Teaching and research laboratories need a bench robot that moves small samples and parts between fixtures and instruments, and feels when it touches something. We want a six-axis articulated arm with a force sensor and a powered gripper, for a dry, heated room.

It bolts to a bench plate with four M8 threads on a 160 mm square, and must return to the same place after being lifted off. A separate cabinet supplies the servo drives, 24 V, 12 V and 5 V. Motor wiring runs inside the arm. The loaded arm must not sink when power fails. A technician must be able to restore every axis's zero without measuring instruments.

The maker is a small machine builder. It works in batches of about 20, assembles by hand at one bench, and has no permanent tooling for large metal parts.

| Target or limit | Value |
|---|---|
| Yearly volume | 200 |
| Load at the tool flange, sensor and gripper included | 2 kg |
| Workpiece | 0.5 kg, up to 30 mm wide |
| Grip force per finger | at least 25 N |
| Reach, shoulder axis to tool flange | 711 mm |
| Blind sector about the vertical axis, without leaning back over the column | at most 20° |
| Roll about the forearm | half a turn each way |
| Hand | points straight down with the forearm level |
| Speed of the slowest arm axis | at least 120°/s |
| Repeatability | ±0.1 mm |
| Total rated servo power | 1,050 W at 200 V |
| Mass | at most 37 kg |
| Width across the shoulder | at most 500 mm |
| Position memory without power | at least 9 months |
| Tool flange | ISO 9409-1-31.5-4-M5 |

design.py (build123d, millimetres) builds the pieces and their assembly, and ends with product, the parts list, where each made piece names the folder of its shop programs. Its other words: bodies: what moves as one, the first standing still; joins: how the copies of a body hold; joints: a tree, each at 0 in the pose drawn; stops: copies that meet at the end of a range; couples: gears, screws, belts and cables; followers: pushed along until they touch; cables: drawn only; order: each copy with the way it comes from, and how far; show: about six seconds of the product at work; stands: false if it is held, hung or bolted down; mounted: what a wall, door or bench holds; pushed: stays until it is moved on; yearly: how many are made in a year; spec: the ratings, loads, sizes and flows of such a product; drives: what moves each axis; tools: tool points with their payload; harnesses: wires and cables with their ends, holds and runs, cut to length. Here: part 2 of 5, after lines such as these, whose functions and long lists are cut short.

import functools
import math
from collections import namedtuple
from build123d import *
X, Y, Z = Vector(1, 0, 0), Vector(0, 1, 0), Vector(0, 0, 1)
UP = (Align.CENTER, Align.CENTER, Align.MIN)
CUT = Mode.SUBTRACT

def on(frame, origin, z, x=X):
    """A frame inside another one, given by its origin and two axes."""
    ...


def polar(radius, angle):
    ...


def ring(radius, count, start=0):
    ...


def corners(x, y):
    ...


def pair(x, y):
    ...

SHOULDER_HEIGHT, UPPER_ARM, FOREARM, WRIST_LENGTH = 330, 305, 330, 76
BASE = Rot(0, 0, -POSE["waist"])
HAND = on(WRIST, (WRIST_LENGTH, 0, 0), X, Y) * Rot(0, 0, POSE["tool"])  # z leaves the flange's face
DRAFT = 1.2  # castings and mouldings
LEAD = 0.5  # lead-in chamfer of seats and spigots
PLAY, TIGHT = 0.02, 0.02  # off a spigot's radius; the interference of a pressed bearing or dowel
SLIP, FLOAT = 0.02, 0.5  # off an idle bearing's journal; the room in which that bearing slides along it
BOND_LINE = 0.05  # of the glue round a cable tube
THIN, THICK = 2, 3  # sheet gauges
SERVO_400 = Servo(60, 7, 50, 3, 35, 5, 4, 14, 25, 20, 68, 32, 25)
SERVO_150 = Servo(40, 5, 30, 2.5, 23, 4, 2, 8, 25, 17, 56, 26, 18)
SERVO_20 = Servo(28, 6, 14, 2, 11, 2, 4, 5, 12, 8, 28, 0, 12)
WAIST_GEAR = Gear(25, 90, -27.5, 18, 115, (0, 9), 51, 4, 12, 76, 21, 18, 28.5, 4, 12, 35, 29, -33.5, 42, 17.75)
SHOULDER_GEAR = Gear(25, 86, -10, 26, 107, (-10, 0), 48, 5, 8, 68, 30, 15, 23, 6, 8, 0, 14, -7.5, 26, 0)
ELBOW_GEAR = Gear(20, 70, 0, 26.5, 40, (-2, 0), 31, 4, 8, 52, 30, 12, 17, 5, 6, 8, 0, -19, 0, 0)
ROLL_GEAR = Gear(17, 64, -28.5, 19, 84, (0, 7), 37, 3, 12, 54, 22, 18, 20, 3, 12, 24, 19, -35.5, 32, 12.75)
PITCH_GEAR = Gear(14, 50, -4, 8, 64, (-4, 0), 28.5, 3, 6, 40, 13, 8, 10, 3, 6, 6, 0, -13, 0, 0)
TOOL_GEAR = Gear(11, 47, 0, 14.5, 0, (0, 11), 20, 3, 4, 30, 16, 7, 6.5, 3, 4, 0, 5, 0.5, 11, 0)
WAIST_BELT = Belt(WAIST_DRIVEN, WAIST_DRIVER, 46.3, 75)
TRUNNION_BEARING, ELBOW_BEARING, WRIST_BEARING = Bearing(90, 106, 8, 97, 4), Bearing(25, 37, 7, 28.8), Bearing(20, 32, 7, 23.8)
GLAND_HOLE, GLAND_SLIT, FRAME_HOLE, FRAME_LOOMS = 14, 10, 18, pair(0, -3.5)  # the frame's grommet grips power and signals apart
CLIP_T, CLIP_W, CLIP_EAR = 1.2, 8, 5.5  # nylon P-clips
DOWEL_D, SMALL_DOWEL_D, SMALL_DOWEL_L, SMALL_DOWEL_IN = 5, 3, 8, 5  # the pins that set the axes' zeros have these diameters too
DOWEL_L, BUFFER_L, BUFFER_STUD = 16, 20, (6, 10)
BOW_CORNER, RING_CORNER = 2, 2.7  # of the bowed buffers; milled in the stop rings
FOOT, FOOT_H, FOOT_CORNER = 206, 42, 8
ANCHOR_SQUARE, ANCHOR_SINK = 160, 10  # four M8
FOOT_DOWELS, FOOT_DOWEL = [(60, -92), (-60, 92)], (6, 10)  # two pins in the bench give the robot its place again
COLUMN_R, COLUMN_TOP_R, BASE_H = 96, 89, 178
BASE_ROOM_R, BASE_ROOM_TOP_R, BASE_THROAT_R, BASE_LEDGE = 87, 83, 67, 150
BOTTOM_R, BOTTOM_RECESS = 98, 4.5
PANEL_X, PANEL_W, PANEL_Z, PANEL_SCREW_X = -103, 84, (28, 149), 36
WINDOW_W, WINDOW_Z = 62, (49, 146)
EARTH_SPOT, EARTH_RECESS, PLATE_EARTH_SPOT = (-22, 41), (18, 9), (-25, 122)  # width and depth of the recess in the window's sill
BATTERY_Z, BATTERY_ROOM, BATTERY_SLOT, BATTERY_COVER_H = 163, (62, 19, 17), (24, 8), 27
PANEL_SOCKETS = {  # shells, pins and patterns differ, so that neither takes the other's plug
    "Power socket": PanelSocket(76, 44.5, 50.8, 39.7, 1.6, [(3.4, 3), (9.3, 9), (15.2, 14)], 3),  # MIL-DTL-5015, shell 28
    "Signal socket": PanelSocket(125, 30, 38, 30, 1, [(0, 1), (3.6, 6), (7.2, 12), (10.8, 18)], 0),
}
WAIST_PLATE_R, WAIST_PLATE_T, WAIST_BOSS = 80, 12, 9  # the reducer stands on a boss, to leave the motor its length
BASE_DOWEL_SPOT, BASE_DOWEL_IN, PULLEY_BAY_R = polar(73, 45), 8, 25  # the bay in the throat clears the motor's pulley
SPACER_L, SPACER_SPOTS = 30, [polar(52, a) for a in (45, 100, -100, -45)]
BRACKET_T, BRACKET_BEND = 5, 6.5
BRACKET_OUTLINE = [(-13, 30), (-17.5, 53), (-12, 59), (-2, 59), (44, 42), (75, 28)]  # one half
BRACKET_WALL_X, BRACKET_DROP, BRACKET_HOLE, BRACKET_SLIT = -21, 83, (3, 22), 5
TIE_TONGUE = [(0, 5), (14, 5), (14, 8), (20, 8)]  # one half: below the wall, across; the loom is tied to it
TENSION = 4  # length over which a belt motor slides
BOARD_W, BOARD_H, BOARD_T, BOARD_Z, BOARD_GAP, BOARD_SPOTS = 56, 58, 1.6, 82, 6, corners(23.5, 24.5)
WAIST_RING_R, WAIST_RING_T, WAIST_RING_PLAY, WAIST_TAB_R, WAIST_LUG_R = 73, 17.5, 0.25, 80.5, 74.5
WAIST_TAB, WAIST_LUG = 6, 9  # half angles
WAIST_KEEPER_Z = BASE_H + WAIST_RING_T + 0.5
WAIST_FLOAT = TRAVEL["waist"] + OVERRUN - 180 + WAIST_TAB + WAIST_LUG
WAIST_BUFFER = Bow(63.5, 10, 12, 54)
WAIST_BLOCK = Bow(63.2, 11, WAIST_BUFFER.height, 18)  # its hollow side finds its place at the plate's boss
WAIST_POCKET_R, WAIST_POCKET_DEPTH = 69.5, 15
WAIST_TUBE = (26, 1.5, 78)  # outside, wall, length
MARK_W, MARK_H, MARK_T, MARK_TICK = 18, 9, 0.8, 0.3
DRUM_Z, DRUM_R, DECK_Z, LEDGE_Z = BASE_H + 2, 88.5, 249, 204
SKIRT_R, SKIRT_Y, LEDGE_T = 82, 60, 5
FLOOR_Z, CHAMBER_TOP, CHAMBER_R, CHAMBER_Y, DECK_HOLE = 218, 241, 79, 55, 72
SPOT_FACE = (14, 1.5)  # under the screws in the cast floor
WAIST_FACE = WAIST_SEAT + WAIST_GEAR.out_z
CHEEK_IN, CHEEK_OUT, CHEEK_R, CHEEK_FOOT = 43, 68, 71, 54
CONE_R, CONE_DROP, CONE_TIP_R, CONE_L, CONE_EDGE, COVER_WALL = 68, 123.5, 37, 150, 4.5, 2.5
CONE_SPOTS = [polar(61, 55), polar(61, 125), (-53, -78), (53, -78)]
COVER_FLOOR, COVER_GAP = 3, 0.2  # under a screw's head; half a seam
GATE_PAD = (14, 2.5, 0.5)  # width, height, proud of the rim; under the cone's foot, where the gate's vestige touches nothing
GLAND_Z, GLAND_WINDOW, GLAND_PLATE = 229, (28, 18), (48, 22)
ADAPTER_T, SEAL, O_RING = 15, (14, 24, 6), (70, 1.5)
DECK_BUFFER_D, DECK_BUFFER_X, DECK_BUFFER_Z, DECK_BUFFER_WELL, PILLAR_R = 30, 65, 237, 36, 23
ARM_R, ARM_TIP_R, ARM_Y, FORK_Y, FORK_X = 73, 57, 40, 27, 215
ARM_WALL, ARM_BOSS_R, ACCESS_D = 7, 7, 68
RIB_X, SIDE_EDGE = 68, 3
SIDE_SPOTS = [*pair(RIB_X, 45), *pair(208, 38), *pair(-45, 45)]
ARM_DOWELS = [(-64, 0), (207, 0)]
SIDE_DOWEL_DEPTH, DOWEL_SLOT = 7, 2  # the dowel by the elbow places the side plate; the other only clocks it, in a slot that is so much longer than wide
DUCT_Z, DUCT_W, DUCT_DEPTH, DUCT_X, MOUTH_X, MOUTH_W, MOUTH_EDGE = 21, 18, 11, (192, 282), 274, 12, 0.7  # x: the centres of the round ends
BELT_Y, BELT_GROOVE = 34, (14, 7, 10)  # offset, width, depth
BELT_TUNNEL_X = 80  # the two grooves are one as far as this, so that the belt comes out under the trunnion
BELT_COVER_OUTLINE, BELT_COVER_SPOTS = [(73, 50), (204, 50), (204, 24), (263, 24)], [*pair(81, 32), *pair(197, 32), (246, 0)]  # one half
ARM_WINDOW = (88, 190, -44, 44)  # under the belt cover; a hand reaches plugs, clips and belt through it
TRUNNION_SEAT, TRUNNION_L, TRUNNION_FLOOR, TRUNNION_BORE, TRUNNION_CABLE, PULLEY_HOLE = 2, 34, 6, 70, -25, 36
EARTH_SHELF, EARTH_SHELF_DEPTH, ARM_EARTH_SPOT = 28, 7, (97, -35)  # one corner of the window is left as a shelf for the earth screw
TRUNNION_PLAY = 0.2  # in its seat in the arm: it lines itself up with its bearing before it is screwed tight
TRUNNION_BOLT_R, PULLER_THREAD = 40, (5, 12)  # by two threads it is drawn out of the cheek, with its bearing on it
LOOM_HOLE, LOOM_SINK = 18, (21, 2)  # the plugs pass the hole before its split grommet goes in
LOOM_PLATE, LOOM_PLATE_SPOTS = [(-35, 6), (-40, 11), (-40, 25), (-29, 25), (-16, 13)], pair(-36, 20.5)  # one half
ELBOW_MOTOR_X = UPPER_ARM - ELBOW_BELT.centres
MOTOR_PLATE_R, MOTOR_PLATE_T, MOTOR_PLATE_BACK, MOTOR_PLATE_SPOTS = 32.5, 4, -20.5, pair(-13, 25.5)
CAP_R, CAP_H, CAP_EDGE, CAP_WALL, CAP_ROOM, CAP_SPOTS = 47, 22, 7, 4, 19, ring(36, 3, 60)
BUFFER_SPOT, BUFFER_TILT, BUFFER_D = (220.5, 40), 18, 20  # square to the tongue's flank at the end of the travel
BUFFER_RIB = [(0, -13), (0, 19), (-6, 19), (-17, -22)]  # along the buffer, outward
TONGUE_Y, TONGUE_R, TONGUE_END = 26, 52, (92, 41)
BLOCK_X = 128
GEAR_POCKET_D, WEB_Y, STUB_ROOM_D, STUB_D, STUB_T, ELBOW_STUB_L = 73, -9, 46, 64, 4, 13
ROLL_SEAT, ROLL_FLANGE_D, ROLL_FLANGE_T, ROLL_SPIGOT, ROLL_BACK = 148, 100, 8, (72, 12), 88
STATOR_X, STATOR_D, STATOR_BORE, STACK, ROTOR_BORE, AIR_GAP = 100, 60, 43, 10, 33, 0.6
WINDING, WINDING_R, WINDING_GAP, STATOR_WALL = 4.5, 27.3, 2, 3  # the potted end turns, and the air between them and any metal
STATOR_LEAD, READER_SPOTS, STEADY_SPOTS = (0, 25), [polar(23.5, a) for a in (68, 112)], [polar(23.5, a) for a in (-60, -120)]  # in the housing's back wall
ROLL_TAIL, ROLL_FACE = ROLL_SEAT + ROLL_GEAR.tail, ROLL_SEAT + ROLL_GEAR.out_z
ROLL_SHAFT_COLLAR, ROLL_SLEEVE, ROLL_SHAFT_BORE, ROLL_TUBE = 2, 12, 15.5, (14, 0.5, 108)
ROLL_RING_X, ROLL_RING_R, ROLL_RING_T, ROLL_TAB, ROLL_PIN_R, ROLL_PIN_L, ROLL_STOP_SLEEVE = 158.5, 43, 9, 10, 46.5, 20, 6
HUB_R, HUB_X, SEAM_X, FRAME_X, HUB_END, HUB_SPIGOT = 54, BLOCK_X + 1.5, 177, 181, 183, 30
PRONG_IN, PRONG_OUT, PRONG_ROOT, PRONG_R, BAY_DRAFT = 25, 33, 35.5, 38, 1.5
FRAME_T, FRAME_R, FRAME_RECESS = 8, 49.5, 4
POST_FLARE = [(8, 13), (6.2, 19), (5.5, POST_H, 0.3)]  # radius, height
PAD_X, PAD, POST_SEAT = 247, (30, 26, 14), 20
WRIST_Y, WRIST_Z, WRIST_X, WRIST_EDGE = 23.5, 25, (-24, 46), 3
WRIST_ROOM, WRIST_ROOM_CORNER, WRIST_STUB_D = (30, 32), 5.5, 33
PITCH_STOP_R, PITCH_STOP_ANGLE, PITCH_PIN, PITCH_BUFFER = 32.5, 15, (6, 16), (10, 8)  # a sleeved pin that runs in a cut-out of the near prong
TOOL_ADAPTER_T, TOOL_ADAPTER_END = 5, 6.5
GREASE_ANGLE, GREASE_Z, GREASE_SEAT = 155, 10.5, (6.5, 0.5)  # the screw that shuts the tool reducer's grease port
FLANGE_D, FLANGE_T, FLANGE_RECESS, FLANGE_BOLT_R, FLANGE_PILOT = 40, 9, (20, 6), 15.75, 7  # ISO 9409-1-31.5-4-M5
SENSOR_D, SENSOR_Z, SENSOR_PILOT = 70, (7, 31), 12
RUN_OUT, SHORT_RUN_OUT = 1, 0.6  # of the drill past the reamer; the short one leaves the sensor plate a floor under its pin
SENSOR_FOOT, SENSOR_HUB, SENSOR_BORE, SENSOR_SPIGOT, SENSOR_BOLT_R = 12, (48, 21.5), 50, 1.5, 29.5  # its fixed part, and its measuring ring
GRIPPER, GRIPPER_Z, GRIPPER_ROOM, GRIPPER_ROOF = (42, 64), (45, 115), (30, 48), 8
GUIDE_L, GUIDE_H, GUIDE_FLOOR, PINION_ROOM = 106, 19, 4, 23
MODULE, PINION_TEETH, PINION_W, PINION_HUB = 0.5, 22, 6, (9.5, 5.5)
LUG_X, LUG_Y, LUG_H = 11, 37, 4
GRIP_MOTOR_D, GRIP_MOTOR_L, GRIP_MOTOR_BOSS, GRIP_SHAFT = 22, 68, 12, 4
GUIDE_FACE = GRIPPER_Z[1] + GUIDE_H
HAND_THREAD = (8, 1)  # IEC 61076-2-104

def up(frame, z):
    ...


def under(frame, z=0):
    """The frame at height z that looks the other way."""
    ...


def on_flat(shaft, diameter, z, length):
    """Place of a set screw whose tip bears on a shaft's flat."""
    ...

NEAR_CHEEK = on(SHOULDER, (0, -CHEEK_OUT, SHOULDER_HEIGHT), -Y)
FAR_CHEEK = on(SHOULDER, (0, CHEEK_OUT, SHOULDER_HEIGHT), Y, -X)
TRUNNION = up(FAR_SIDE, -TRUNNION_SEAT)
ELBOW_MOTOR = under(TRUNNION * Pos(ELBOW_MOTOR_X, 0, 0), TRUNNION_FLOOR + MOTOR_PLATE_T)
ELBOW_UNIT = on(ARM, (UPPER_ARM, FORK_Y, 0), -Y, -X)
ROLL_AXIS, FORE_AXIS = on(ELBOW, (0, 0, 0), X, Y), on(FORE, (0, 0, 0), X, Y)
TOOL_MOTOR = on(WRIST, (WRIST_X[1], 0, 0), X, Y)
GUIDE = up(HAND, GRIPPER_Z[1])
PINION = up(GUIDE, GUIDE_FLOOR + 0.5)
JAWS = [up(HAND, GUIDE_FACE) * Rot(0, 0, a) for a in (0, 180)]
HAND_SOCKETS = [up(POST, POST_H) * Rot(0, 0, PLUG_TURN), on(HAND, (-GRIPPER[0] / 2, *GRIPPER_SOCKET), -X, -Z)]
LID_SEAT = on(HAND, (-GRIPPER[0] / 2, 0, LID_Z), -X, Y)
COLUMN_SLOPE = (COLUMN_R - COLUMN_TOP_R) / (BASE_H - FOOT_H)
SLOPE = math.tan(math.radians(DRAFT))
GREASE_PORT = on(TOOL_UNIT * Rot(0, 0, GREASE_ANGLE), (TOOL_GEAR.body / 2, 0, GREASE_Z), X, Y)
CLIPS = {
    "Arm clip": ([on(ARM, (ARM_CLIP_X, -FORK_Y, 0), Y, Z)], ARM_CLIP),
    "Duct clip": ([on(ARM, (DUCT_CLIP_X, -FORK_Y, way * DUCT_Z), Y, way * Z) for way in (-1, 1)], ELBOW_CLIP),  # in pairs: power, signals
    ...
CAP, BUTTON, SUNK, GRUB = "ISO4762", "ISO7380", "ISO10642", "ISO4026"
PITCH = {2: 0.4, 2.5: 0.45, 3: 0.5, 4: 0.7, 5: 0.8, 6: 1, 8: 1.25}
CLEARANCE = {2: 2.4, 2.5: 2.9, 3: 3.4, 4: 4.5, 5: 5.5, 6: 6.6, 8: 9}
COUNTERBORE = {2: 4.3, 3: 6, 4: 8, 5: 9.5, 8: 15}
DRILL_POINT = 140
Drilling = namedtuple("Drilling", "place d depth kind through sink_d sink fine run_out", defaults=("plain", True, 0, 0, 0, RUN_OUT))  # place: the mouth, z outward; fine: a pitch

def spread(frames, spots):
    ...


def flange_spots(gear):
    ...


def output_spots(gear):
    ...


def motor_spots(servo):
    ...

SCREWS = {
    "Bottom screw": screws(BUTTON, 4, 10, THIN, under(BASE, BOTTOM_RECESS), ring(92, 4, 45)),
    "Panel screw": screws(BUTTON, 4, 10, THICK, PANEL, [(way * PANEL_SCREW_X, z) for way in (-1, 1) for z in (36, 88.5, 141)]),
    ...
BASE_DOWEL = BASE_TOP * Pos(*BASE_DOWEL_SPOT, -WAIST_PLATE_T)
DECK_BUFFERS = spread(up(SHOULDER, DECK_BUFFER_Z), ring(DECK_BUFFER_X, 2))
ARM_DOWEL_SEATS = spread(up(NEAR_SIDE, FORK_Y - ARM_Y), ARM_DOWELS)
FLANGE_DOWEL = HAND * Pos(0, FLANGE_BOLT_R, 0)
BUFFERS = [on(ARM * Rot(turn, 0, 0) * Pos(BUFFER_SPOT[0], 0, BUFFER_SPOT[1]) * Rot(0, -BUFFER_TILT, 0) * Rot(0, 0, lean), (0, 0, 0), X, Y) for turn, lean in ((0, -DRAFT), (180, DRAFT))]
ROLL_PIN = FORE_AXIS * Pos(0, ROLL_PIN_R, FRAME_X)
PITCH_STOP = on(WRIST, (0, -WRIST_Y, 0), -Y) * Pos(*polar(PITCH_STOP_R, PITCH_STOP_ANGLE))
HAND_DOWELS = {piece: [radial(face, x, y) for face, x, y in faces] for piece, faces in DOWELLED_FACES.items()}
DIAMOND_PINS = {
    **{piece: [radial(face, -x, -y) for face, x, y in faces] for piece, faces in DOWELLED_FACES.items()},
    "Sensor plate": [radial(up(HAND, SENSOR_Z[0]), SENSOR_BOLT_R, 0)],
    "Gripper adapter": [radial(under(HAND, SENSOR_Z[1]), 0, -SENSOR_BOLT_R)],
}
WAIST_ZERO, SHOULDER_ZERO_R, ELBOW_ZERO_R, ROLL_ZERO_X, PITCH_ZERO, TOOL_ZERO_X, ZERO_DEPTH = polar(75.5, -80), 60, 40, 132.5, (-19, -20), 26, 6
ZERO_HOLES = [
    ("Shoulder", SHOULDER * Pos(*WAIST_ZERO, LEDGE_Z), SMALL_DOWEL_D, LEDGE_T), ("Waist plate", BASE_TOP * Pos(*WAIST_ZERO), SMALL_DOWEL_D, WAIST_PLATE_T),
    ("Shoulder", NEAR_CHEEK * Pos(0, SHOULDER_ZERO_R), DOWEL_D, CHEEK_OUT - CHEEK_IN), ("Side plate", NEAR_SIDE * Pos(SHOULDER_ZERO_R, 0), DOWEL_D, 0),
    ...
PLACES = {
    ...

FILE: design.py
    "Tool flange": [HAND],
    "Flange dowel": [up(FLANGE_DOWEL, -6)],
    "Sensor plate": [HAND],
    "Force sensor": [up(HAND, SENSOR_Z[0])],
    "Gripper adapter": [up(HAND, SENSOR_Z[1])],
    "Gripper body": [up(HAND, GRIPPER_Z[0])],
    "Gripper lid": [LID_SEAT],
    **{name: [GUIDE] for name in ("Gripper guide", "Grip motor", "Grip motor shaft")},
    "Pinion": [PINION],
    "Pinion set screw": [on_flat(PINION, GRIP_SHAFT, PINION_HUB[1] / 2, 3)],
    "Guide cover": [up(HAND, GUIDE_FACE)],
    "Rack": JAWS,
    "Finger": [up(jaw, LUG_H) for jaw in JAWS],
    **{name: frames for name, (frames, _) in CLIPS.items()},
    **{name: group.places for name, group in SCREWS.items()},
}


def passing(name, sink=0, start=0, thickness=None, which=slice(None)):
    """Clearance holes for a group of screws, from start under the heads; sink is the depth of a counterbore."""
    s = SCREWS[name]
    depth = thickness or s.grip - start + sink
    if s.kind == SUNK:
        return [Drilling(place, CLEARANCE[s.m], depth, "countersunk", True, 2.24 * s.m) for place in s.places[which]]
    return [Drilling(up(place, sink - start), CLEARANCE[s.m], depth, "plain", True, COUNTERBORE[s.m] if sink else 0, sink) for place in s.places[which]]


def tapped(name, through=0, which=slice(None)):
    """Threads for a group of screws: two pitches past their tips, or through a wall of that thickness."""
    s = SCREWS[name]
    return [Drilling(up(place, -s.grip), s.m, through or s.length - s.grip + 2 * PITCH[s.m], "tapped", bool(through)) for place in s.places[which]]


def set_thread(name, m, length, wall, copy=0):
    return [Drilling(up(PLACES[name][copy], wall - length), m, wall + 0.5, "tapped")]


def unit_threads(faces, m, depth):
    return [Drilling(place, m, depth, "tapped") for place in faces]


def dowel_seats(piece):
    return [*HAND_DOWELS.get(piece, []), *DIAMOND_PINS[piece]]


def dowel_holes(piece, through=0, which=slice(None)):
    """Slip holes for the small dowels that stand out of another piece."""
    return [Drilling(under(seat), SMALL_DOWEL_D, through or SMALL_DOWEL_L - SMALL_DOWEL_IN + 0.5, "reamed", bool(through)) for seat in dowel_seats(piece)[which]]


def buffer_threads(seats):
    return [Drilling(seat, BUFFER_STUD[0], BUFFER_STUD[1] + 2, "tapped", False) for seat in seats]


def hand_thread(place, depth, through=True):
    return Drilling(place, HAND_THREAD[0], depth, "tapped", through, fine=HAND_THREAD[1])


def output_threads(name, gear):
    return unit_threads(spread(up(PLACES[name][0], gear.out_z), output_spots(gear)), gear.out_bolt, 2 * gear.out_bolt + 0.5)


PLATE_T = ARM_Y - FORK_Y
PRONG_T, WRIST_WALL = PRONG_OUT - PRONG_IN, WRIST_Z - WRIST_ROOM[1] / 2
ROLL_WALL = STATOR_X - WINDING - WINDING_GAP - ROLL_BACK  # earthed metal between the winding and the encoder
GEARS = {"Waist": WAIST_GEAR, "Shoulder": SHOULDER_GEAR, "Elbow": ELBOW_GEAR, "Roll": ROLL_GEAR, "Pitch": PITCH_GEAR, "Tool": TOOL_GEAR}
HOLES = {
    "Base": [*tapped("Bottom screw"), *tapped("Panel screw"), *tapped("Battery cover screw"), *tapped("Battery holder screw"), *tapped("Waist plate screw"), *tapped("Earth screw", 12, slice(1)),
             *[Drilling(place, *hole) for place in spread(up(BASE, FOOT_H), corners(ANCHOR_SQUARE / 2, ANCHOR_SQUARE / 2)) for hole in ((CLEARANCE[8], FOOT_H), (COUNTERBORE[8], ANCHOR_SINK, "spot"))],
             *[Drilling(place, *FOOT_DOWEL, "reamed", False) for place in spread(under(BASE), FOOT_DOWELS)], Drilling(BASE_DOWEL, DOWEL_D - TIGHT, BASE_DOWEL_IN, "reamed", False)],
    "Bottom plate": passing("Bottom screw"),
    "Connector plate": [*passing("Panel screw"), *tapped("Socket screw", THICK), *tapped("Earth screw", THICK, slice(1, 2))],
    "Battery cover": passing("Battery cover screw"),
    "Battery holder": passing("Battery holder screw"),
    "Power socket": passing("Socket screw", which=slice(4)),
    "Signal socket": passing("Socket screw", which=slice(4, 8)),
    "Waist plate": [*passing("Waist plate screw"), *tapped("Waist reducer screw"), *tapped("Bracket screw"), *tapped("Waist stop screw", WAIST_PLATE_T),
                    Drilling(up(BASE_DOWEL, WAIST_PLATE_T), DOWEL_D, WAIST_PLATE_T, "reamed")],
    "Waist stop block": passing("Waist stop screw", which=slice(2)),
    "Waist motor bracket": [hole for name in ("Waist motor screw", "Board screw") for hole in tapped(name, BRACKET_T)],
    "Waist wave generator": unit_threads([hole.place for hole in tapped("Waist pulley screw")], 3, 5.5),
    "Waist pulley": passing("Waist pulley screw"),
    "Waist motor pulley": set_thread("Waist set screw", 4, 6, 6.5),
    "Shoulder": [*passing("Waist output screw"), *[Drilling(up(place, SPOT_FACE[1]), *SPOT_FACE, "spot") for place in SCREWS["Waist output screw"].places],
                 *tapped("Shoulder reducer screw"), *tapped("Shoulder cover screw"), *tapped("Gland screw"), *tapped("Shoulder earth screw"),
                 *[Drilling(up(seat, DECK_Z - DECK_BUFFER_Z), DECK_BUFFER_WELL, DECK_Z - DECK_BUFFER_Z, "spot") for seat in DECK_BUFFERS], *buffer_threads(DECK_BUFFERS)],
    "Shoulder cover": passing("Shoulder cover screw", which=slice(4)),
    "Gland plate": passing("Gland screw", which=slice(2)),
    "Shoulder adapter": [*passing("Shoulder reducer screw", thickness=ADAPTER_T), *tapped("Shoulder motor screw")],
    "Shoulder wave generator": set_thread("Shoulder set screw", 4, 6, 6.5),
    "Trunnion": [*passing("Trunnion screw"), *tapped("Elbow plate screw", TRUNNION_FLOOR), *tapped("Loom plate screw"),
                 Drilling(under(TRUNNION * Pos(TRUNNION_CABLE, 0)), LOOM_HOLE, TRUNNION_FLOOR, "plain", True, *LOOM_SINK),
                 *[Drilling(place, *PULLER_THREAD, "tapped", False) for place in spread(up(TRUNNION, TRUNNION_L), pair(0, TRUNNION_BOLT_R))],
                 *[Drilling(under(place, MOTOR_PLATE_T), SERVO_150.bolt + TENSION, TRUNNION_FLOOR) for place in spread(ELBOW_MOTOR, motor_spots(SERVO_150))]],  # room for the screws' tips
    "Loom plate": passing("Loom plate screw"),
    "Upper arm": [*tapped("Side screw"), *tapped("Trunnion screw", PLATE_T - TRUNNION_SEAT), *passing("Elbow reducer screw"), *tapped("Belt cover screw"),
                  *tapped("Cord clip screw", which=slice(1)), *tapped("Cord clip screw", ARM_WALL + 2, slice(1, 2)), *tapped("Flank screw"),
                  *tapped("Elbow cap screw", PLATE_T, slice(3, 6)), *[Drilling(seat, DOWEL_D - TIGHT, 10, "reamed", False) for seat in ARM_DOWEL_SEATS],
                  *buffer_threads(BUFFERS), *tapped("Arm earth screw", PLATE_T - EARTH_SHELF_DEPTH, slice(1))],
    "Side plate": [*passing("Side screw", sink=PLATE_T - SCREWS["Side screw"].grip), *passing("Guard screw", sink=PLATE_T - THICK - SCREWS["Guard screw"].grip), *passing("Shoulder output screw"),
                   *tapped("Elbow cap screw", PLATE_T, slice(3)), *tapped("Arm clip screw"), *tapped("Duct clip screw"), *tapped("Cap clip screw"), *tapped("Arm earth screw", which=slice(1, 2)),
                   Drilling(under(ARM_DOWEL_SEATS[1]), DOWEL_D, SIDE_DOWEL_DEPTH, "reamed", False)],
    "Cable guard": tapped("Guard screw", THICK),
    "Belt cover": passing("Belt cover screw"),
    "Motor plate": tapped("Elbow motor screw", MOTOR_PLATE_T),
    "Elbow pulley": set_thread("Elbow set screw", 4, 6, 6.5),
    "Elbow motor pulley": set_thread("Elbow set screw", 4, 6, 6.5, 1),
    "Elbow reducer": unit_threads(spread(under(ELBOW_UNIT), flange_spots(ELBOW_GEAR)), ELBOW_GEAR.bolt, 9),
    "Elbow cap": passing("Elbow cap screw", sink=CAP_H - SCREWS["Elbow cap screw"].grip, which=slice(3)),
    "Elbow block": [*passing("Elbow output screw"), *tapped("Elbow stub screw"), *tapped("Elbow clip screw"), *tapped("Block earth screw"), *tapped("Hatch screw"), *tapped("Roll housing screw")],
    "Elbow stub": passing("Elbow stub screw"),
    "Elbow hatch": passing("Hatch screw"),
    "Roll housing": [*passing("Roll housing screw"), *tapped("Roll reducer screw"), *tapped("Roll stop screw"), *tapped("Reader screw", ROLL_WALL), *tapped("Steady screw", ROLL_WALL),
                     Drilling(under(ROLL_AXIS * Pos(*STATOR_LEAD, ROLL_BACK)), 7, ROLL_WALL)],
    "Tube steady": passing("Steady screw"),
    "Roll wave generator": unit_threads([hole.place for hole in tapped("Roll shaft screw")], 3, 5.5),
    "Roll shaft": passing("Roll shaft screw"),
    "Roll encoder reader": passing("Reader screw"),
    "Roll hub": [*passing("Roll output screw", sink=FRAME_X - ROLL_FACE - SCREWS["Roll output screw"].grip), *tapped("Frame screw", FRAME_X - ROLL_FACE + 2),
                 Drilling(ROLL_PIN, DOWEL_D - TIGHT, FRAME_X - ROLL_FACE + 2, "reamed"), Drilling(up(FORE_AXIS, HUB_END), ROLL_TUBE[0] - 1, HUB_END - FRAME_X, "countersunk", True, ROLL_TUBE[0] - 0.2)],
    "Forearm frame": [*passing("Frame screw"), *[hole for name in ("Pitch reducer screw", "Pitch plate screw", "Wrist stub screw", "Forearm clip screw", "Forearm earth screw") for hole in tapped(name, PRONG_T)],
                      *tapped("Forearm cover screw"), *tapped("Post screw"), *tapped("Pad screw"), *tapped("Bay clip screw"), Drilling(under(FORE_AXIS, FRAME_X + FRAME_RECESS), FRAME_HOLE, FRAME_T - FRAME_RECESS)],
    "Forearm cover right": passing("Forearm cover screw", which=slice(2)),
    "Cable post": [*passing("Post screw", sink=POST_FLARE[1][1] - SCREWS["Post screw"].grip), hand_thread(HAND_SOCKETS[0], 8, False)],
    "Forearm pad": passing("Pad screw", sink=PAD[2] - SCREWS["Pad screw"].grip),
    "Pitch pulley": set_thread("Pitch set screw", 3, 5, 7),
    "Wrist stub": passing("Wrist stub screw"),
    "Wrist housing": [*passing("Pitch output screw", sink=PRONG_OUT - PITCH_GEAR.out_z - WRIST_ROOM[0] / 2 + 0.5 - SCREWS["Pitch output screw"].grip), *tapped("Wrist cap screw"), *tapped("Tool reducer screw"),
                      *tapped("Wrist earth screw"), Drilling(PITCH_STOP, PITCH_PIN[0] - TIGHT, WRIST_Y - WRIST_ROOM[0] / 2, "reamed"),
                      *[hole._replace(place=under(hole.place, -WRIST_WALL)) for hole in tapped("Wrist clip screw", WRIST_WALL)],
                      Drilling(up(SCREWS["Wrist clip screw"].places[0], WRIST_ROOM[1] + WRIST_WALL - 2 * CLIP_T), 4, WRIST_WALL)],  # for the key of the clip's screw
    "Wrist cap": passing("Wrist cap screw", sink=12),
    "Tool adapter": [*passing("Tool reducer screw", start=TOOL_GEAR.flange_z[1]), *passing("Tool motor screw", sink=2.3), *dowel_holes("Wrist housing", TOOL_ADAPTER_T)],
    "Tool motor": unit_threads(spread(TOOL_MOTOR, motor_spots(SERVO_20)), SERVO_20.bolt, 5),
    "Tool reducer": [*passing("Tool reducer screw", sink=TOOL_GEAR.front - TOOL_GEAR.flange_z[1], thickness=TOOL_GEAR.front),
                     Drilling(GREASE_PORT, *GREASE_SEAT, "spot"), *tapped("Grease screw", (TOOL_GEAR.body - TOOL_GEAR.out) / 2)],
    "Tool wave generator": set_thread("Tool set screw", 2, 3, 3.5),
    "Tool flange": [*passing("Flange screw"), *tapped("Sensor plate screw", FLANGE_T), Drilling(FLANGE_DOWEL, DOWEL_D, FLANGE_T, "reamed")],
    "Sensor plate": [*passing("Sensor plate screw"), *tapped("Sensor screw", SENSOR_Z[0]), Drilling(up(FLANGE_DOWEL, SENSOR_Z[0]), DOWEL_D - TIGHT, SENSOR_Z[0], "reamed")],
    "Force sensor": [*passing("Sensor screw", sink=SENSOR_HUB[1] - SCREWS["Sensor screw"].grip), *unit_threads([hole.place for hole in tapped("Gripper adapter screw")], 4, 8),
                     *dowel_holes("Sensor plate"), *dowel_holes("Gripper adapter")],
    "Gripper adapter": [*passing("Gripper adapter screw"), *passing("Gripper body screw", sink=GRIPPER_Z[0] - SENSOR_Z[1] + SENSOR_SPIGOT - SCREWS["Gripper body screw"].grip),
                        *dowel_holes("Gripper body", GRIPPER_Z[0] - SENSOR_Z[1] + SENSOR_SPIGOT, slice(0, None, 2))],
    "Gripper body": [*tapped("Gripper body screw", GRIPPER_ROOF), *tapped("Guide screw"), *tapped("Gripper lid screw", 8), hand_thread(HAND_SOCKETS[1], 7),
                     Drilling(under(HAND, GRIPPER_Z[0]), GRIP_MOTOR_D + 1, GRIPPER_ROOF)],  # room for the motor's tail
    "Gripper lid": passing("Gripper lid screw"),
    "Gripper guide": [*passing("Grip motor screw"), *passing("Guide screw", sink=GUIDE_H - SCREWS["Guide screw"].grip), *tapped("Guide cover screw"), *dowel_holes("Gripper body", which=slice(1, None, 2)),
                      Drilling(up(GUIDE, GUIDE_FLOOR), GRIP_MOTOR_BOSS, GUIDE_FLOOR, "reamed"),
                      Drilling(on(PINION, (GRIPPER[0] / 2, 0, PINION_HUB[1] / 2), X, Y), 2.5, 10)],  # for the key of the pinion's set screw
    "Grip motor": unit_threads([hole.place for hole in tapped("Grip motor screw")], 2.5, 5),
    "Pinion": set_thread("Pinion set screw", 3, 3, 3.25),
    "Guide cover": passing("Guide cover screw"),
    "Rack": tapped("Finger screw", which=slice(2)),
    "Finger": passing("Finger screw", which=slice(2)),
    "Hand plug": [hand_thread(under(PLACES["Hand plug"][0]), 5)],
    "Waist reducer": passing("Waist reducer screw"),
    "Shoulder reducer": passing("Shoulder reducer screw", start=ADAPTER_T),
    "Roll reducer": [*passing("Roll reducer screw"), *passing("Roll stop screw", start=ROLL_STOP_SLEEVE)],
    "Pitch reducer": passing("Pitch reducer screw"),
    **{f"{axis} flexspline": output_threads(f"{axis} flexspline", gear) for axis, gear in GEARS.items()},
}
for _name in DIAMOND_PINS:
    HOLES[_name] += [Drilling(seat, SMALL_DOWEL_D - TIGHT, SMALL_DOWEL_IN, "reamed", False, run_out=SHORT_RUN_OUT if _name == "Sensor plate" else RUN_OUT) for seat in dowel_seats(_name)]
for _name, _place, _d, _through in ZERO_HOLES:
    HOLES[_name].append(Drilling(_place, _d, _through or ZERO_DEPTH, "reamed", bool(_through)))


def holes(piece):
    """The drilled holes of a piece, in its own coordinates."""
    home = PLACES[piece][0].inverse()
    return [hole._replace(place=home * hole.place) for hole in HOLES.get(piece, [])]


def thread_pitch(hole):
    return hole.fine or PITCH[hole.d]


def pilot_hole(hole):
    """Diameter and full depth of the drill that goes before the tap or reamer."""
    if hole.kind == "tapped":
        return round(hole.d - thread_pitch(hole), 2), hole.depth + 2 * thread_pitch(hole)
    return (round(hole.d - (0.2 if hole.d > 3 else 0.1), 1), hole.depth + hole.run_out) if hole.kind == "reamed" else (hole.d, hole.depth)


def drill(piece):
    """Cuts a piece's holes, with their counterbores, countersinks and drill points."""
    cutters = []
    for hole in holes(piece):
        r, rim = hole.d / 2, hole.sink_d / 2
        mouth = [(rim, 0), (r, r - rim)] if hole.kind == "countersunk" else [(rim, 0), (rim, -hole.sink), (r, -hole.sink)] if hole.sink else [(r, 0)]
        core, deep = pilot_hole(hole)
        end = [(0, -hole.depth)] if hole.through else [(core / 2, -hole.depth), (core / 2, -deep), (0, -deep - core / 2 / math.tan(math.radians(DRILL_POINT / 2)))]
        outline = Wire.make_polygon([(x, 0, z) for x, z in [(0, 0), *mouth, (r, -hole.depth), *end]])
        cutters.append(Solid.revolve(Face(outline), 360, Axis.Z).moved(hole.place))
    if cutters:
        add(cutters, mode=CUT)


# ---------------------------------------------------------------- sketches
def side(y):
    """The sketch plane across a pitch axis at y; it looks toward -y."""
    return Plane.XZ.offset(-y)


def chamfered(profile):
    """The corners (radius, height) of a turned profile; a third number breaks that corner."""
    points = []
    for k, (r, z, *size) in enumerate(profile):
        for other in (profile[k - 1], profile[(k + 1) % len(profile)]) if size else ():
            share = size[0] / math.hypot(other[0] - r, other[1] - z)
            points.append((r + (other[0] - r) * share, z + (other[1] - z) * share))
        if not size:
            points.append((r, z))
    return points


def half_section(profile):
    with BuildSketch(Plane.XZ) as sketch:
        Polygon(*chamfered(profile), align=None)
    return sketch.sketch


def outline(points, radius=0, plane=Plane.XY):
    """A polygon with rounded corners that looks along its plane's normal."""
    turn = sum(a[0] * b[1] - b[0] * a[1] for a, b in zip(points, [*points[1:], points[0]]))
    with BuildSketch(plane) as sketch:
        Polygon(*(points if turn > 0 else points[::-1]), align=None)
        if radius:
            fillet(sketch.vertices(), radius)
    return sketch.sketch


def mirrored(half):
    return [*half, *[(x, -y) for x, y in half[::-1]]]


def span(x0, x1, y0, y1):
    return [(x0, y0), (x1, y0), (x1, y1), (x0, y1)]

def wedge(half, wider=0, reach=200):
    """A wedge along x whose flanks stand at +-half degrees, each moved outward by wider."""
    apex, (x, y) = -wider / math.sin(math.radians(half)), polar(reach, half)
    return outline([(apex, 0), (apex + x, -y), (apex + reach, 0), (apex + x, y)])


def lobe(centre, radius, end, half, plane):
    """A round end at x = centre, with tangent flanks to a straight end of that half width at x = end."""
    way = math.copysign(1, end - centre)
    angle = math.degrees(math.atan2(half, abs(end - centre)) + math.acos(radius / math.hypot(end - centre, half)))
    x, y = polar(radius, angle)
    with BuildSketch(plane) as sketch:
        with BuildLine():
            ThreePointArc((centre + way * x, way * y), (centre - way * radius, 0), (centre + way * x, -way * y))
            Polyline((centre + way * x, -way * y), (end, -way * half), (end, way * half), (centre + way * x, way * y))
        make_face()
    return sketch.sketch


def arm_outline(plane, grow=0, end=None):
    """The upper arm seen from the side; end cuts it off square."""
    angle = math.degrees(math.acos((ARM_R - ARM_TIP_R) / UPPER_ARM))
    (x0, y0), (x1, y1) = polar(ARM_R + grow, angle), polar(ARM_TIP_R + grow, angle)
    with BuildSketch(plane) as sketch:
        with BuildLine():
            ThreePointArc((x0, y0), (-ARM_R - grow, 0), (x0, -y0))
            Line((x0, -y0), (UPPER_ARM + x1, -y1))
            ThreePointArc((UPPER_ARM + x1, -y1), (UPPER_ARM + ARM_TIP_R + grow, 0), (UPPER_ARM + x1, y1))
            Line((UPPER_ARM + x1, y1), (x0, y0))
        make_face()
        if end:
            with Locations((end, 0)):
                Rectangle(UPPER_ARM, 3 * ARM_R, align=(Align.MIN, Align.CENTER), mode=CUT)
    return sketch.sketch


Seat = namedtuple("Seat", "place d depth")  # a bored seat with a lead-in, in the piece's coordinates
HOME = Location()
SEATS = {
    "Base": [Seat(up(HOME, BASE_H), 2 * WAIST_PLATE_R, WAIST_PLATE_T), Seat(under(HOME), 2 * BOTTOM_R, BOTTOM_RECESS)],
    "Shoulder": [Seat(under(HOME, WAIST_FACE - 2), WAIST_GEAR.out, 2), Seat(under(HOME, WAIST_FACE), WAIST_TUBE[0] + 2 * BOND_LINE, FLOOR_Z - WAIST_FACE), Seat(NEAR_CHEEK, SHOULDER_GEAR.body, CHEEK_OUT - CHEEK_IN),
                 Seat(FAR_CHEEK, TRUNNION_BEARING.outside + SLIP, TRUNNION_BEARING.width + FLOAT),
                 Seat(up(FAR_CHEEK, -TRUNNION_BEARING.width - FLOAT), TRUNNION_BEARING.outside - 6, CHEEK_OUT - CHEEK_IN - TRUNNION_BEARING.width - FLOAT)],
    "Upper arm": [Seat(on(HOME, (0, ARM_Y, 0), Y), TRUNNION_BEARING.bore + 2 * TRUNNION_PLAY, TRUNNION_SEAT), Seat(on(HOME, (0, ARM_Y - TRUNNION_SEAT, 0), Y), ACCESS_D, PLATE_T - TRUNNION_SEAT),
                  Seat(on(HOME, (UPPER_ARM, ARM_Y, 0), Y), ELBOW_GEAR.flange, PLATE_T)],
    "Side plate": [Seat(on(HOME, (0, -ARM_Y, 0), -Y), SHOULDER_GEAR.out, ARM_Y - CHEEK_OUT + SHOULDER_GEAR.out_z), Seat(on(HOME, (UPPER_ARM, -FORK_Y, 0), Y), ELBOW_BEARING.outside - TIGHT, ELBOW_BEARING.width),
                   Seat(on(HOME, (UPPER_ARM, -FORK_Y - ELBOW_BEARING.width, 0), Y), ELBOW_BEARING.outside - 4, PLATE_T - ELBOW_BEARING.width)],
    "Elbow block": [Seat(on(HOME, (0, TONGUE_Y, 0), Y), GEAR_POCKET_D, TONGUE_Y + 1), Seat(on(HOME, (0, -1, 0), Y), ELBOW_GEAR.out, ELBOW_GEAR.out_z - FORK_Y - 1),
                    Seat(on(HOME, (0, -TONGUE_Y, 0), -Y), STUB_D, STUB_T), Seat(on(HOME, (0, STUB_T - TONGUE_Y, 0), -Y), STUB_ROOM_D, TONGUE_Y - STUB_T + WEB_Y),
                    Seat(on(HOME, (BLOCK_X, 0, 0), X, Y), ROLL_SPIGOT[0], ROLL_SPIGOT[1] + 1)],
    "Forearm frame": [Seat(on(HOME, (FOREARM, PRONG_OUT, 0), Y), PITCH_GEAR.body, PRONG_T), Seat(on(HOME, (FOREARM, -PRONG_IN, 0), Y), WRIST_STUB_D, PRONG_T),
                      Seat(on(HOME, (FRAME_X, 0, 0), -X, Y), HUB_SPIGOT, FRAME_RECESS)],
    "Wrist housing": [Seat(on(HOME, (0, WRIST_Y, 0), Y), PITCH_GEAR.out, WRIST_Y - PRONG_OUT + PITCH_GEAR.out_z), Seat(on(HOME, (0, -WRIST_Y, 0), -Y), WRIST_BEARING.outside - TIGHT, WRIST_BEARING.width),
                      Seat(on(HOME, (0, WRIST_BEARING.width - WRIST_Y, 0), -Y), WRIST_BEARING.outside - 4, WRIST_Y - WRIST_BEARING.width - WRIST_ROOM[0] / 2 + 2)],
    "Trunnion": [Seat(under(HOME * Pos(ELBOW_MOTOR_X, 0, 0)), PULLEY_HOLE, TRUNNION_FLOOR)],
}


def bore(piece):
    """Cuts a piece's bored seats."""
    for seat in SEATS[piece]:
        r = seat.d / 2
        profile = Wire.make_polygon([(x, 0, z) for x, z in [(0, 0), (r + LEAD, 0), (r, -LEAD), (r, -seat.depth), (0, -seat.depth)]])
        add(Solid.revolve(Face(profile), 360, Axis.Z).moved(seat.place), mode=CUT)


# ---------------------------------------------------------------- base
@functools.cache
def base_skin(stock=0):
    """Foot, column and connector pad; stock lies on the faces that are milled."""
    with BuildPart() as skin:
        with BuildSketch(Plane.XY.offset(-stock)):
            RectangleRounded(FOOT, FOOT, FOOT_CORNER)
        extrude(amount=FOOT_H + stock, taper=DRAFT)
        fillet(skin.edges().group_by(Axis.Z)[-1], 1.5)
        with Locations((0, 0, FOOT_H)):
            Cone(COLUMN_R, COLUMN_TOP_R - stock * COLUMN_SLOPE, BASE_H + stock - FOOT_H, align=UP)
        fillet([e for e in skin.edges().filter_by(GeomType.CIRCLE) if abs(e.radius - COLUMN_R) < 0.01], 3)
        lean = BASE_H * SLOPE
        foot = outline(span(PANEL_X - (stock + lean if stock else 0), 0, -PANEL_W / 2 - lean, PANEL_W / 2 + lean), plane=Plane.XY.offset(-stock))
        head = outline(span(PANEL_X - stock, -lean, -PANEL_W / 2, PANEL_W / 2), plane=Plane.XY.offset(BASE_H + stock))
        loft([foot, head], ruled=True)
    return skin.part


def base_room(past):
    with BuildPart() as room:
        with BuildSketch(Plane.XZ) as profile:
            Polygon((0, -past), (BASE_ROOM_R, -past), (BASE_ROOM_R, 0), (BASE_ROOM_R - 1, FOOT_H), (BASE_ROOM_TOP_R, BASE_LEDGE), (BASE_THROAT_R, BASE_LEDGE + 2),
                    (BASE_THROAT_R, BASE_H + past), (0, BASE_H + past), align=None)
            fillet([v for v in profile.vertices() if abs(v.X - BASE_ROOM_TOP_R) < 0.01], 6)
        revolve(axis=Axis.Z)
    return room.part


def base_recesses():
    """What is milled into the connector pad, with its depth: window, seat of the earth screw, battery's room, and way for its leads."""
    pad = Plane((PANEL_X, 0, 0), x_dir=-Y, z_dir=-X)
    (x, z), half, (slot, width) = EARTH_SPOT, EARTH_RECESS[0] / 2, BATTERY_SLOT
    return [(outline(span(-WINDOW_W / 2, WINDOW_W / 2, *WINDOW_Z), 6.5, pad), 32),
            (outline(span(x - half, x + half, z - half, WINDOW_Z[0] + 2 * half), 6.5, pad), EARTH_RECESS[1]),
            (outline([(u, BATTERY_Z + v) for u, v in corners(BATTERY_ROOM[0] / 2, BATTERY_ROOM[1] / 2)], 3.3, pad), BATTERY_ROOM[2]),
            (outline(span(slot - width / 2, slot + width / 2, WINDOW_Z[1] - width, BATTERY_Z), 3.3, pad), BATTERY_ROOM[2])]


def pulley_bay():
    with BuildSketch(Plane.XY.offset(BASE_H)) as bay:
        with Locations((WAIST_BELT.centres, 0)):
            Circle(PULLEY_BAY_R)
    return bay.sketch


def make_base():
    with BuildPart() as base:
        add(base_skin())
        add(base_room(1), mode=CUT)
        for sketch, depth in base_recesses():
            extrude(sketch, amount=-depth, mode=CUT)
        extrude(pulley_bay(), amount=BASE_LEDGE - BASE_H, mode=CUT)
        bore("Base")
        drill("Base")
    return base.part


def make_bottom_plate():
    with BuildPart() as plate:
        Cylinder(BOTTOM_R - 0.5, THIN, align=UP)
        drill("Bottom plate")
    return plate.part


def make_connector_plate():
    with BuildPart() as plate:
        extrude(outline(span(-PANEL_W / 2, PANEL_W / 2, *PANEL_Z), 4), amount=THICK)
        for socket in PANEL_SOCKETS.values():
            with Locations((0, socket.z)):
                Hole(socket.shell / 2 + 0.25)
        drill("Connector plate")
    return plate.part


def make_battery_cover():
    with BuildPart() as cover:
        with BuildSketch():
            RectangleRounded(PANEL_W, BATTERY_COVER_H, 4)
        extrude(amount=THICK)
        drill("Battery cover")
    return cover.part


def ring_pocket(radius, half):
    """A pocket in a stop ring, along x."""
    with BuildSketch() as pocket:
        Circle(radius)
        add(wedge(half), mode=Mode.INTERSECT)
        fillet([v for v in pocket.vertices() if abs(v.Y) > 1], RING_CORNER)
    return pocket.sketch


def bow_plan(bow, corner=0):
    with BuildSketch() as plan:
        Circle(bow.r + bow.width / 2)
        Circle(bow.r - bow.width / 2, mode=CUT)
        add(wedge(bow.angle / 2), mode=Mode.INTERSECT)
        if corner:
            fillet([v for v in plan.vertices() if abs(v.Y) > 1], corner)
    return plan.sketch


def make_waist_stop_ring():
    with BuildSketch() as tab:
        Circle(WAIST_TAB_R)
        add(wedge(WAIST_TAB), rotation=180, mode=Mode.INTERSECT)
    with BuildPart() as stop:
        with BuildSketch() as plan:
            Circle(WAIST_RING_R)
            add(tab.sketch)
            fillet([v for v in plan.vertices() if -WAIST_RING_R < v.X < 0], RING_CORNER)
            Circle(WAIST_GEAR.flange / 2 + WAIST_RING_PLAY, mode=CUT)
        extrude(amount=WAIST_RING_T)
        with BuildSketch():
            with PolarLocations(0, 2, 90):
                add(ring_pocket(WAIST_POCKET_R, WAIST_BLOCK.angle / 2 + WAIST_BUFFER.angle + WAIST_FLOAT))
        extrude(amount=WAIST_POCKET_DEPTH, mode=CUT)
    return stop.part


def make_waist_stop_block():
    with BuildPart() as block:
        extrude(bow_plan(WAIST_BLOCK), amount=WAIST_BLOCK.height)
        drill("Waist stop block")
    return block.part


def make_waist_buffer():
    with BuildPart() as buffer:
        extrude(bow_plan(WAIST_BUFFER, BOW_CORNER), amount=WAIST_BUFFER.height)
    return buffer.part


def bracket_deck(end):
    """The flat part of the waist motor bracket, with its wall laid out to x = end."""
    with BuildSketch() as deck:
        add(outline(mirrored([(end, BRACKET_OUTLINE[0][1]), *BRACKET_OUTLINE])))
        fillet([v for v in deck.vertices() if abs(v.Y) > BRACKET_OUTLINE[0][1] or v.X > 0], 3)
        with Locations((WAIST_BELT.centres, 0)):
            Circle(SERVO_400.pilot / 2 + 0.15, mode=CUT)
        with Locations((BRACKET_HOLE[0], 0)):
            Circle(BRACKET_HOLE[1] / 2, mode=CUT)
            Rectangle(BRACKET_SLIT, WAIST_PLATE_R, align=(Align.CENTER, Align.MAX), mode=CUT)  # lets the wires out for a change of the belt
        with Locations(*SPACER_SPOTS):
            SlotCenterToCenter(TENSION, CLEARANCE[5], mode=CUT)
    return deck.sketch


def make_waist_motor_bracket():
    bend, outside = BRACKET_WALL_X + BRACKET_BEND, BRACKET_BEND + BRACKET_T
    with BuildPart() as bracket:
        extrude(bracket_deck(bend), amount=BRACKET_T)
        with BuildSketch(Plane.XZ):  # the wall that carries the board
            with Locations((bend, -BRACKET_BEND)):
                Circle(outside)
                Circle(BRACKET_BEND, mode=CUT)
                Rectangle(outside, outside, align=(Align.MAX, Align.MIN), mode=Mode.INTERSECT)
            add(outline(span(BRACKET_WALL_X - BRACKET_T, BRACKET_WALL_X, -BRACKET_DROP, -BRACKET_BEND)))
        extrude(amount=BRACKET_OUTLINE[0][1], both=True)
        extrude(outline(mirrored(TIE_TONGUE), plane=Plane((BRACKET_WALL_X, 0, -BRACKET_DROP), x_dir=-Z, z_dir=-X)), amount=BRACKET_T)
        drill("Waist motor bracket")
    return bracket.part


def make_junction_board():
    with BuildPart() as board:
        Box(BOARD_W, BOARD_H, BOARD_T, align=UP)
        with Locations(*BOARD_SPOTS):
            Hole(1.6)
    return board.part


def make_home_mark():
    sweep_angle = math.degrees(MARK_W / COLUMN_TOP_R)
    with BuildPart() as mark:
        with BuildSketch(Plane((-COLUMN_TOP_R, 0, 0), x_dir=(*polar(1, -sweep_angle / 2), 0), z_dir=(*polar(1, -90 - sweep_angle / 2), 0))):
            with Locations((COLUMN_TOP_R + MARK_T / 2, 0)):
                Rectangle(MARK_T, MARK_H)
        revolve(axis=Axis((-COLUMN_TOP_R, 0, 0), Z), revolution_arc=sweep_angle)
        with Locations((MARK_T, 0, 0)):
            Box(2 * MARK_TICK, MARK_TICK, MARK_H, mode=CUT)
    return mark.part


def make_tube(outside, wall, length):
    with BuildPart() as tube:
        Cylinder(outside / 2, length, align=UP)
        Hole(outside / 2 - wall)
    return tube.part


def make_waist_cable_tube():
    return make_tube(*WAIST_TUBE)


def make_roll_cable_tube():
    return make_tube(*ROLL_TUBE)


# ---------------------------------------------------------------- shoulder
def drawn_off(y0, y1, z0, z1):
    """A block of mould that leaves the shoulder toward +x and -x."""
    def flared(low, high, x=DRUM_R + 1):
        return [(0, low), (x, low - x * SLOPE), (x, high + x * SLOPE), (0, high)]

    with BuildPart() as block:
        extrude(outline(flared(z0, z1), plane=Plane.XZ), amount=3 * DRUM_R, both=True)
        extrude(outline(flared(*sorted((y0, y1)))), amount=2 * z1, both=True, mode=Mode.INTERSECT)
        fillet([edge for edge in block.edges() if edge.bounding_box().size.X > 1], 3)
        mirror(about=Plane.YZ)
    return block.part


def shoulder_skin(stock=0):
    """Drum and cheeks; stock lies on the rim and on the flats for the covers."""
    top = SHOULDER_HEIGHT + 2 * CHEEK_R
    with BuildPart() as skin:
        with Locations((0, 0, DRUM_Z - stock)):
            Cone(DRUM_R + stock * SLOPE, DRUM_R - (DECK_Z + 1 - DRUM_Z) * SLOPE, DECK_Z + 1 + stock - DRUM_Z, align=UP, rotation=(0, 0, 90))
        fillet(skin.edges().sort_by(Axis.Z)[-1], 5)
        add(drawn_off(-2 * DRUM_R, 2 * DRUM_R, DECK_Z, top), mode=CUT)
        for way in (1, -1):
            cheek = lobe(SHOULDER_HEIGHT, CHEEK_R, LEDGE_Z, CHEEK_FOOT, Plane((0, way * (CHEEK_IN - 1), 0), x_dir=Z, z_dir=Y))
            extrude(cheek, amount=CHEEK_OUT + stock - CHEEK_IN + 1, dir=way * Y)
        add(drawn_off(-CHEEK_IN, CHEEK_IN, DECK_Z, top), mode=CUT)
        for way in (1, -1):
            flat = (way * (CHEEK_OUT + stock), way * 2 * DRUM_R, LEDGE_Z + stock, top)
            if stock:
                add([drawn_off(*flat), drawn_off(-2 * DRUM_R, 2 * DRUM_R, 0, DRUM_Z - stock)], mode=CUT)
            else:
                extrude(outline(span(*flat), plane=Plane.YZ), amount=DRUM_R, both=True, mode=CUT)
    return skin.part


def gland_window():
    return outline([(x, GLAND_Z + z) for x, z in corners(GLAND_WINDOW[0] / 2, GLAND_WINDOW[1] / 2)], 6.5, Plane.XZ)


def shoulder_rooms(stock=0):
    """The cored skirt and cable chamber; stock lies under the floor's hub and under the pads over the stop ring."""
    hub_r, ceiling, pad = WAIST_GEAR.out / 2 + 6, LEDGE_Z - LEDGE_T, WAIST_KEEPER_Z - stock
    with BuildSketch(Plane.XY.offset(WAIST_FACE)) as lug:  # of the waist's stop
        add(wedge(WAIST_LUG))
        Circle(WAIST_LUG_R, mode=CUT)
    with BuildPart() as skirt:  # its ceiling is higher between the ledges
        revolve(half_section([(0, DRUM_Z), (SKIRT_R, DRUM_Z), (SKIRT_R, WAIST_FACE, 3), (hub_r + 2, WAIST_FACE), (hub_r - stock, WAIST_FACE - 2 - stock), (0, WAIST_FACE - 2 - stock)]), Axis.Z)
        extrude(outline(span(-SKIRT_Y, SKIRT_Y, 0, WAIST_FACE), 2.5, Plane.YZ), amount=DRUM_R, both=True, mode=Mode.INTERSECT)
        revolve(half_section([(0, DRUM_Z - 5), (SKIRT_R, DRUM_Z - 5), (SKIRT_R, ceiling, 3), (WAIST_RING_R, ceiling), (WAIST_RING_R - ceiling + pad, pad), (0, pad)]), Axis.Z)
    with BuildPart() as rooms:
        with BuildSketch(Plane.XY.offset(FLOOR_Z)) as plan:
            Circle(CHAMBER_R)
            Rectangle(2 * DRUM_R, 2 * CHAMBER_Y, mode=Mode.INTERSECT)
            with PolarLocations(DECK_BUFFER_X + PILLAR_R, 2):
                SlotCenterToCenter(2 * PILLAR_R, 2 * PILLAR_R, mode=CUT)
            fillet([v for v in plan.vertices() if math.hypot(v.X, v.Y) > CHAMBER_R - 0.01], 6)
        extrude(amount=CHAMBER_TOP - FLOOR_Z)
        fillet(rooms.edges().group_by(Axis.Z)[0] + rooms.edges().group_by(Axis.Z)[-1], 4)
        with Locations((0, 0, CHAMBER_TOP)):
            Cylinder(DECK_HOLE / 2, DECK_Z - CHAMBER_TOP + stock, align=UP)
        add(skirt.part)
        extrude(lug.sketch, amount=DRUM_Z - 5 - WAIST_FACE, mode=CUT)
    return rooms.part


def make_shoulder():
    with BuildPart() as shoulder:
        add(shoulder_skin())
        add(shoulder_rooms(), mode=CUT)
        extrude(gland_window(), amount=CHEEK_OUT, both=True, mode=CUT)
        bore("Shoulder")
        drill("Shoulder")
    return shoulder.part


def cone_section(z, inset=0):
    """Round above the shoulder axis, and drawn down below it into the cable way, which fades toward the tip."""
    share = z / CONE_L
    radius = CONE_R + (CONE_TIP_R - CONE_R) * share - inset
    drop = CONE_DROP + (CONE_TIP_R - CONE_DROP) * share - 1.15 * inset
    fullness = 0.22 * (1 - share)
    points = [(radius * c, radius * s, z) if s >= 0 else (radius * c * (1 + fullness * s * s), drop * s * (1 + fullness * c * c * s * s), z) for c, s in ring(1, 24, 90)]
    return Face(Wire([Edge.make_spline([Vector(p) for p in points], periodic=True, parameters=list(range(25)))]))


def cone_skin(wall=0):
    with BuildPart() as skin:
        edge = [cone_section(CONE_L - CONE_EDGE + z, CONE_EDGE - r) for r, z in (polar(CONE_EDGE - wall, angle) for angle in (0, 22.5, 45, 67.5, 90))]
        loft([cone_section(-1 if wall else 0, wall), *edge], ruled=True)
    return skin.part


def wells(frame, spots, radius, start, depth):
    """Cones with a mould's draft: the wells of a cover's screws, or the bosses round them."""
    return [Solid.make_cone(radius, radius + depth * SLOPE, depth).moved(up(place, start)) for place in spread(frame, spots)]


def cone_envelope():
    width, height, proud = GATE_PAD
    with BuildPart() as envelope:
        add(cone_skin())
        with Locations((0, -CONE_DROP - proud, 0)):
            Box(width, COVER_WALL + proud, height, align=(Align.CENTER, Align.MIN, Align.MIN))
        add(wells(HOME, CONE_SPOTS, COUNTERBORE[4] / 2, COVER_FLOOR, CONE_L / 2), mode=CUT)
    return envelope.part


def make_shoulder_cover():
    with BuildPart() as room:
        add(cone_skin(COVER_WALL))
        add(wells(HOME, CONE_SPOTS, COUNTERBORE[4] / 2 + 2, -2, CONE_L / 2), mode=CUT)
    with BuildPart() as cover:
        add(cone_envelope())
        add(room.part, mode=CUT)
        drill("Shoulder cover")
    return cover.part


def make_gland_plate():
    with BuildPart() as plate:
        with BuildSketch():
            RectangleRounded(*GLAND_PLATE, 7)
            Circle(GLAND_HOLE / 2, mode=CUT)
            Rectangle(GLAND_SLIT, GLAND_PLATE[1], align=(Align.CENTER, Align.MAX), mode=CUT)  # it goes over the laid loom
        extrude(amount=THIN)
        drill("Gland plate")
    return plate.part


def make_loom_plate():
    with BuildPart() as plate:
        with BuildSketch():
            add(outline(mirrored(LOOM_PLATE), 2))
            with Locations((TRUNNION_CABLE, 0)):
                Circle(GLAND_HOLE / 2, mode=CUT)
                Rectangle(GLAND_HOLE, GLAND_SLIT, align=(Align.MIN, Align.CENTER), mode=CUT)  # it goes over the laid loom
        extrude(amount=THIN)
        drill("Loom plate")
    return plate.part


# ---------------------------------------------------------------- upper arm
@functools.cache
def arm_casting(stock=0):
    """An open box with bosses and ribs, whose floor runs on as one cheek of the elbow's fork."""
    depth = FORK_Y + ARM_Y + 2 * stock
    with BuildPart() as room:
        with BuildSketch() as plan:
            add(arm_outline(Plane.XY, -ARM_WALL, FORK_X - ARM_WALL))
            with Locations(*SIDE_SPOTS, *ARM_DOWELS):
                Circle(ARM_BOSS_R, mode=CUT)
            with Locations(*pair(RIB_X, ARM_R - 10)):
                Rectangle(ARM_WALL - 1, 40, mode=CUT)
            fillet([v for v in plan.vertices() if abs(v.X) > 20], 4)
        extrude(amount=2 * FORK_Y + stock)
        draft(room.faces().sort_by(Axis.Z)[1:-1], Plane.XY, 1.5)
        fillet(room.faces().sort_by(Axis.Z)[-1].edges(), 2.2)
    with BuildPart() as arm:
        extrude(arm_outline(side(ARM_Y + stock), (depth - stock) * SLOPE), amount=depth, taper=DRAFT)
        fork = [(FORK_X, -FORK_Y - stock), (2 * UPPER_ARM, -FORK_Y - stock), (2 * UPPER_ARM, FORK_Y - stock), (FORK_X + 2 * FORK_Y * SLOPE, FORK_Y - stock)]
        extrude(outline(fork), amount=ARM_R, both=True, mode=CUT)
        with BuildSketch(side(FORK_Y)) as ribs:  # they carry the buffers
            with Locations(Pos(*BUFFER_SPOT) * Rot(0, 0, BUFFER_TILT) * Pos(FORK_Y * SLOPE, 0)):
                add(outline(BUFFER_RIB, 2))
            add(outline(span(FORK_X - 2, fork[-1][0], 0, ARM_TIP_R + 1)))
            fillet([v for v in ribs.vertices() if abs(v.X - fork[-1][0]) < 0.01 and 1 < v.Y < ARM_TIP_R], 8.5)
            mirror(about=Plane.XZ)
        extrude(amount=2 * FORK_Y + stock, dir=-Y, taper=DRAFT)
        add(on(HOME, (0, -FORK_Y - stock, 0), Y) * room.part, mode=CUT)
    return arm.part


def belt_cover_outline(plane, gap=0):
    with BuildSketch(plane) as sketch:
        add(outline(mirrored(BELT_COVER_OUTLINE), 6.5))
        if gap:
            offset(amount=gap)
    return sketch.sketch


def arm_window(shelf=0):
    (x, z), *others = span(*ARM_WINDOW)
    return outline([*([(x, z + shelf), (x + shelf, z)] if shelf else [(x, z)]), *others], 12, side(ARM_Y))


def make_upper_arm():
    offset, width, depth = BELT_GROOVE
    with BuildPart() as arm:
        add(arm_casting())
        with BuildSketch(side(ARM_Y)):  # one groove for each run of the belt
            with Locations(*pair(UPPER_ARM / 2, offset)):
                Rectangle(UPPER_ARM, width)
            Rectangle(BELT_TUNNEL_X, 2 * offset, align=(Align.MIN, Align.CENTER))
        extrude(amount=depth, mode=CUT)
        extrude(belt_cover_outline(side(ARM_Y), 0.3), amount=THIN, mode=CUT)
        extrude(arm_window(), amount=EARTH_SHELF_DEPTH, mode=CUT)
        extrude(arm_window(EARTH_SHELF), amount=PLATE_T, mode=CUT)
        bore("Upper arm")
        drill("Upper arm")
    return arm.part


def ducts(start, width):
    with BuildSketch(side(-FORK_Y)) as slots:
        with Locations(*pair((start + DUCT_X[1]) / 2, DUCT_Z)):
            SlotCenterToCenter(DUCT_X[1] - start, width)
    return slots.sketch
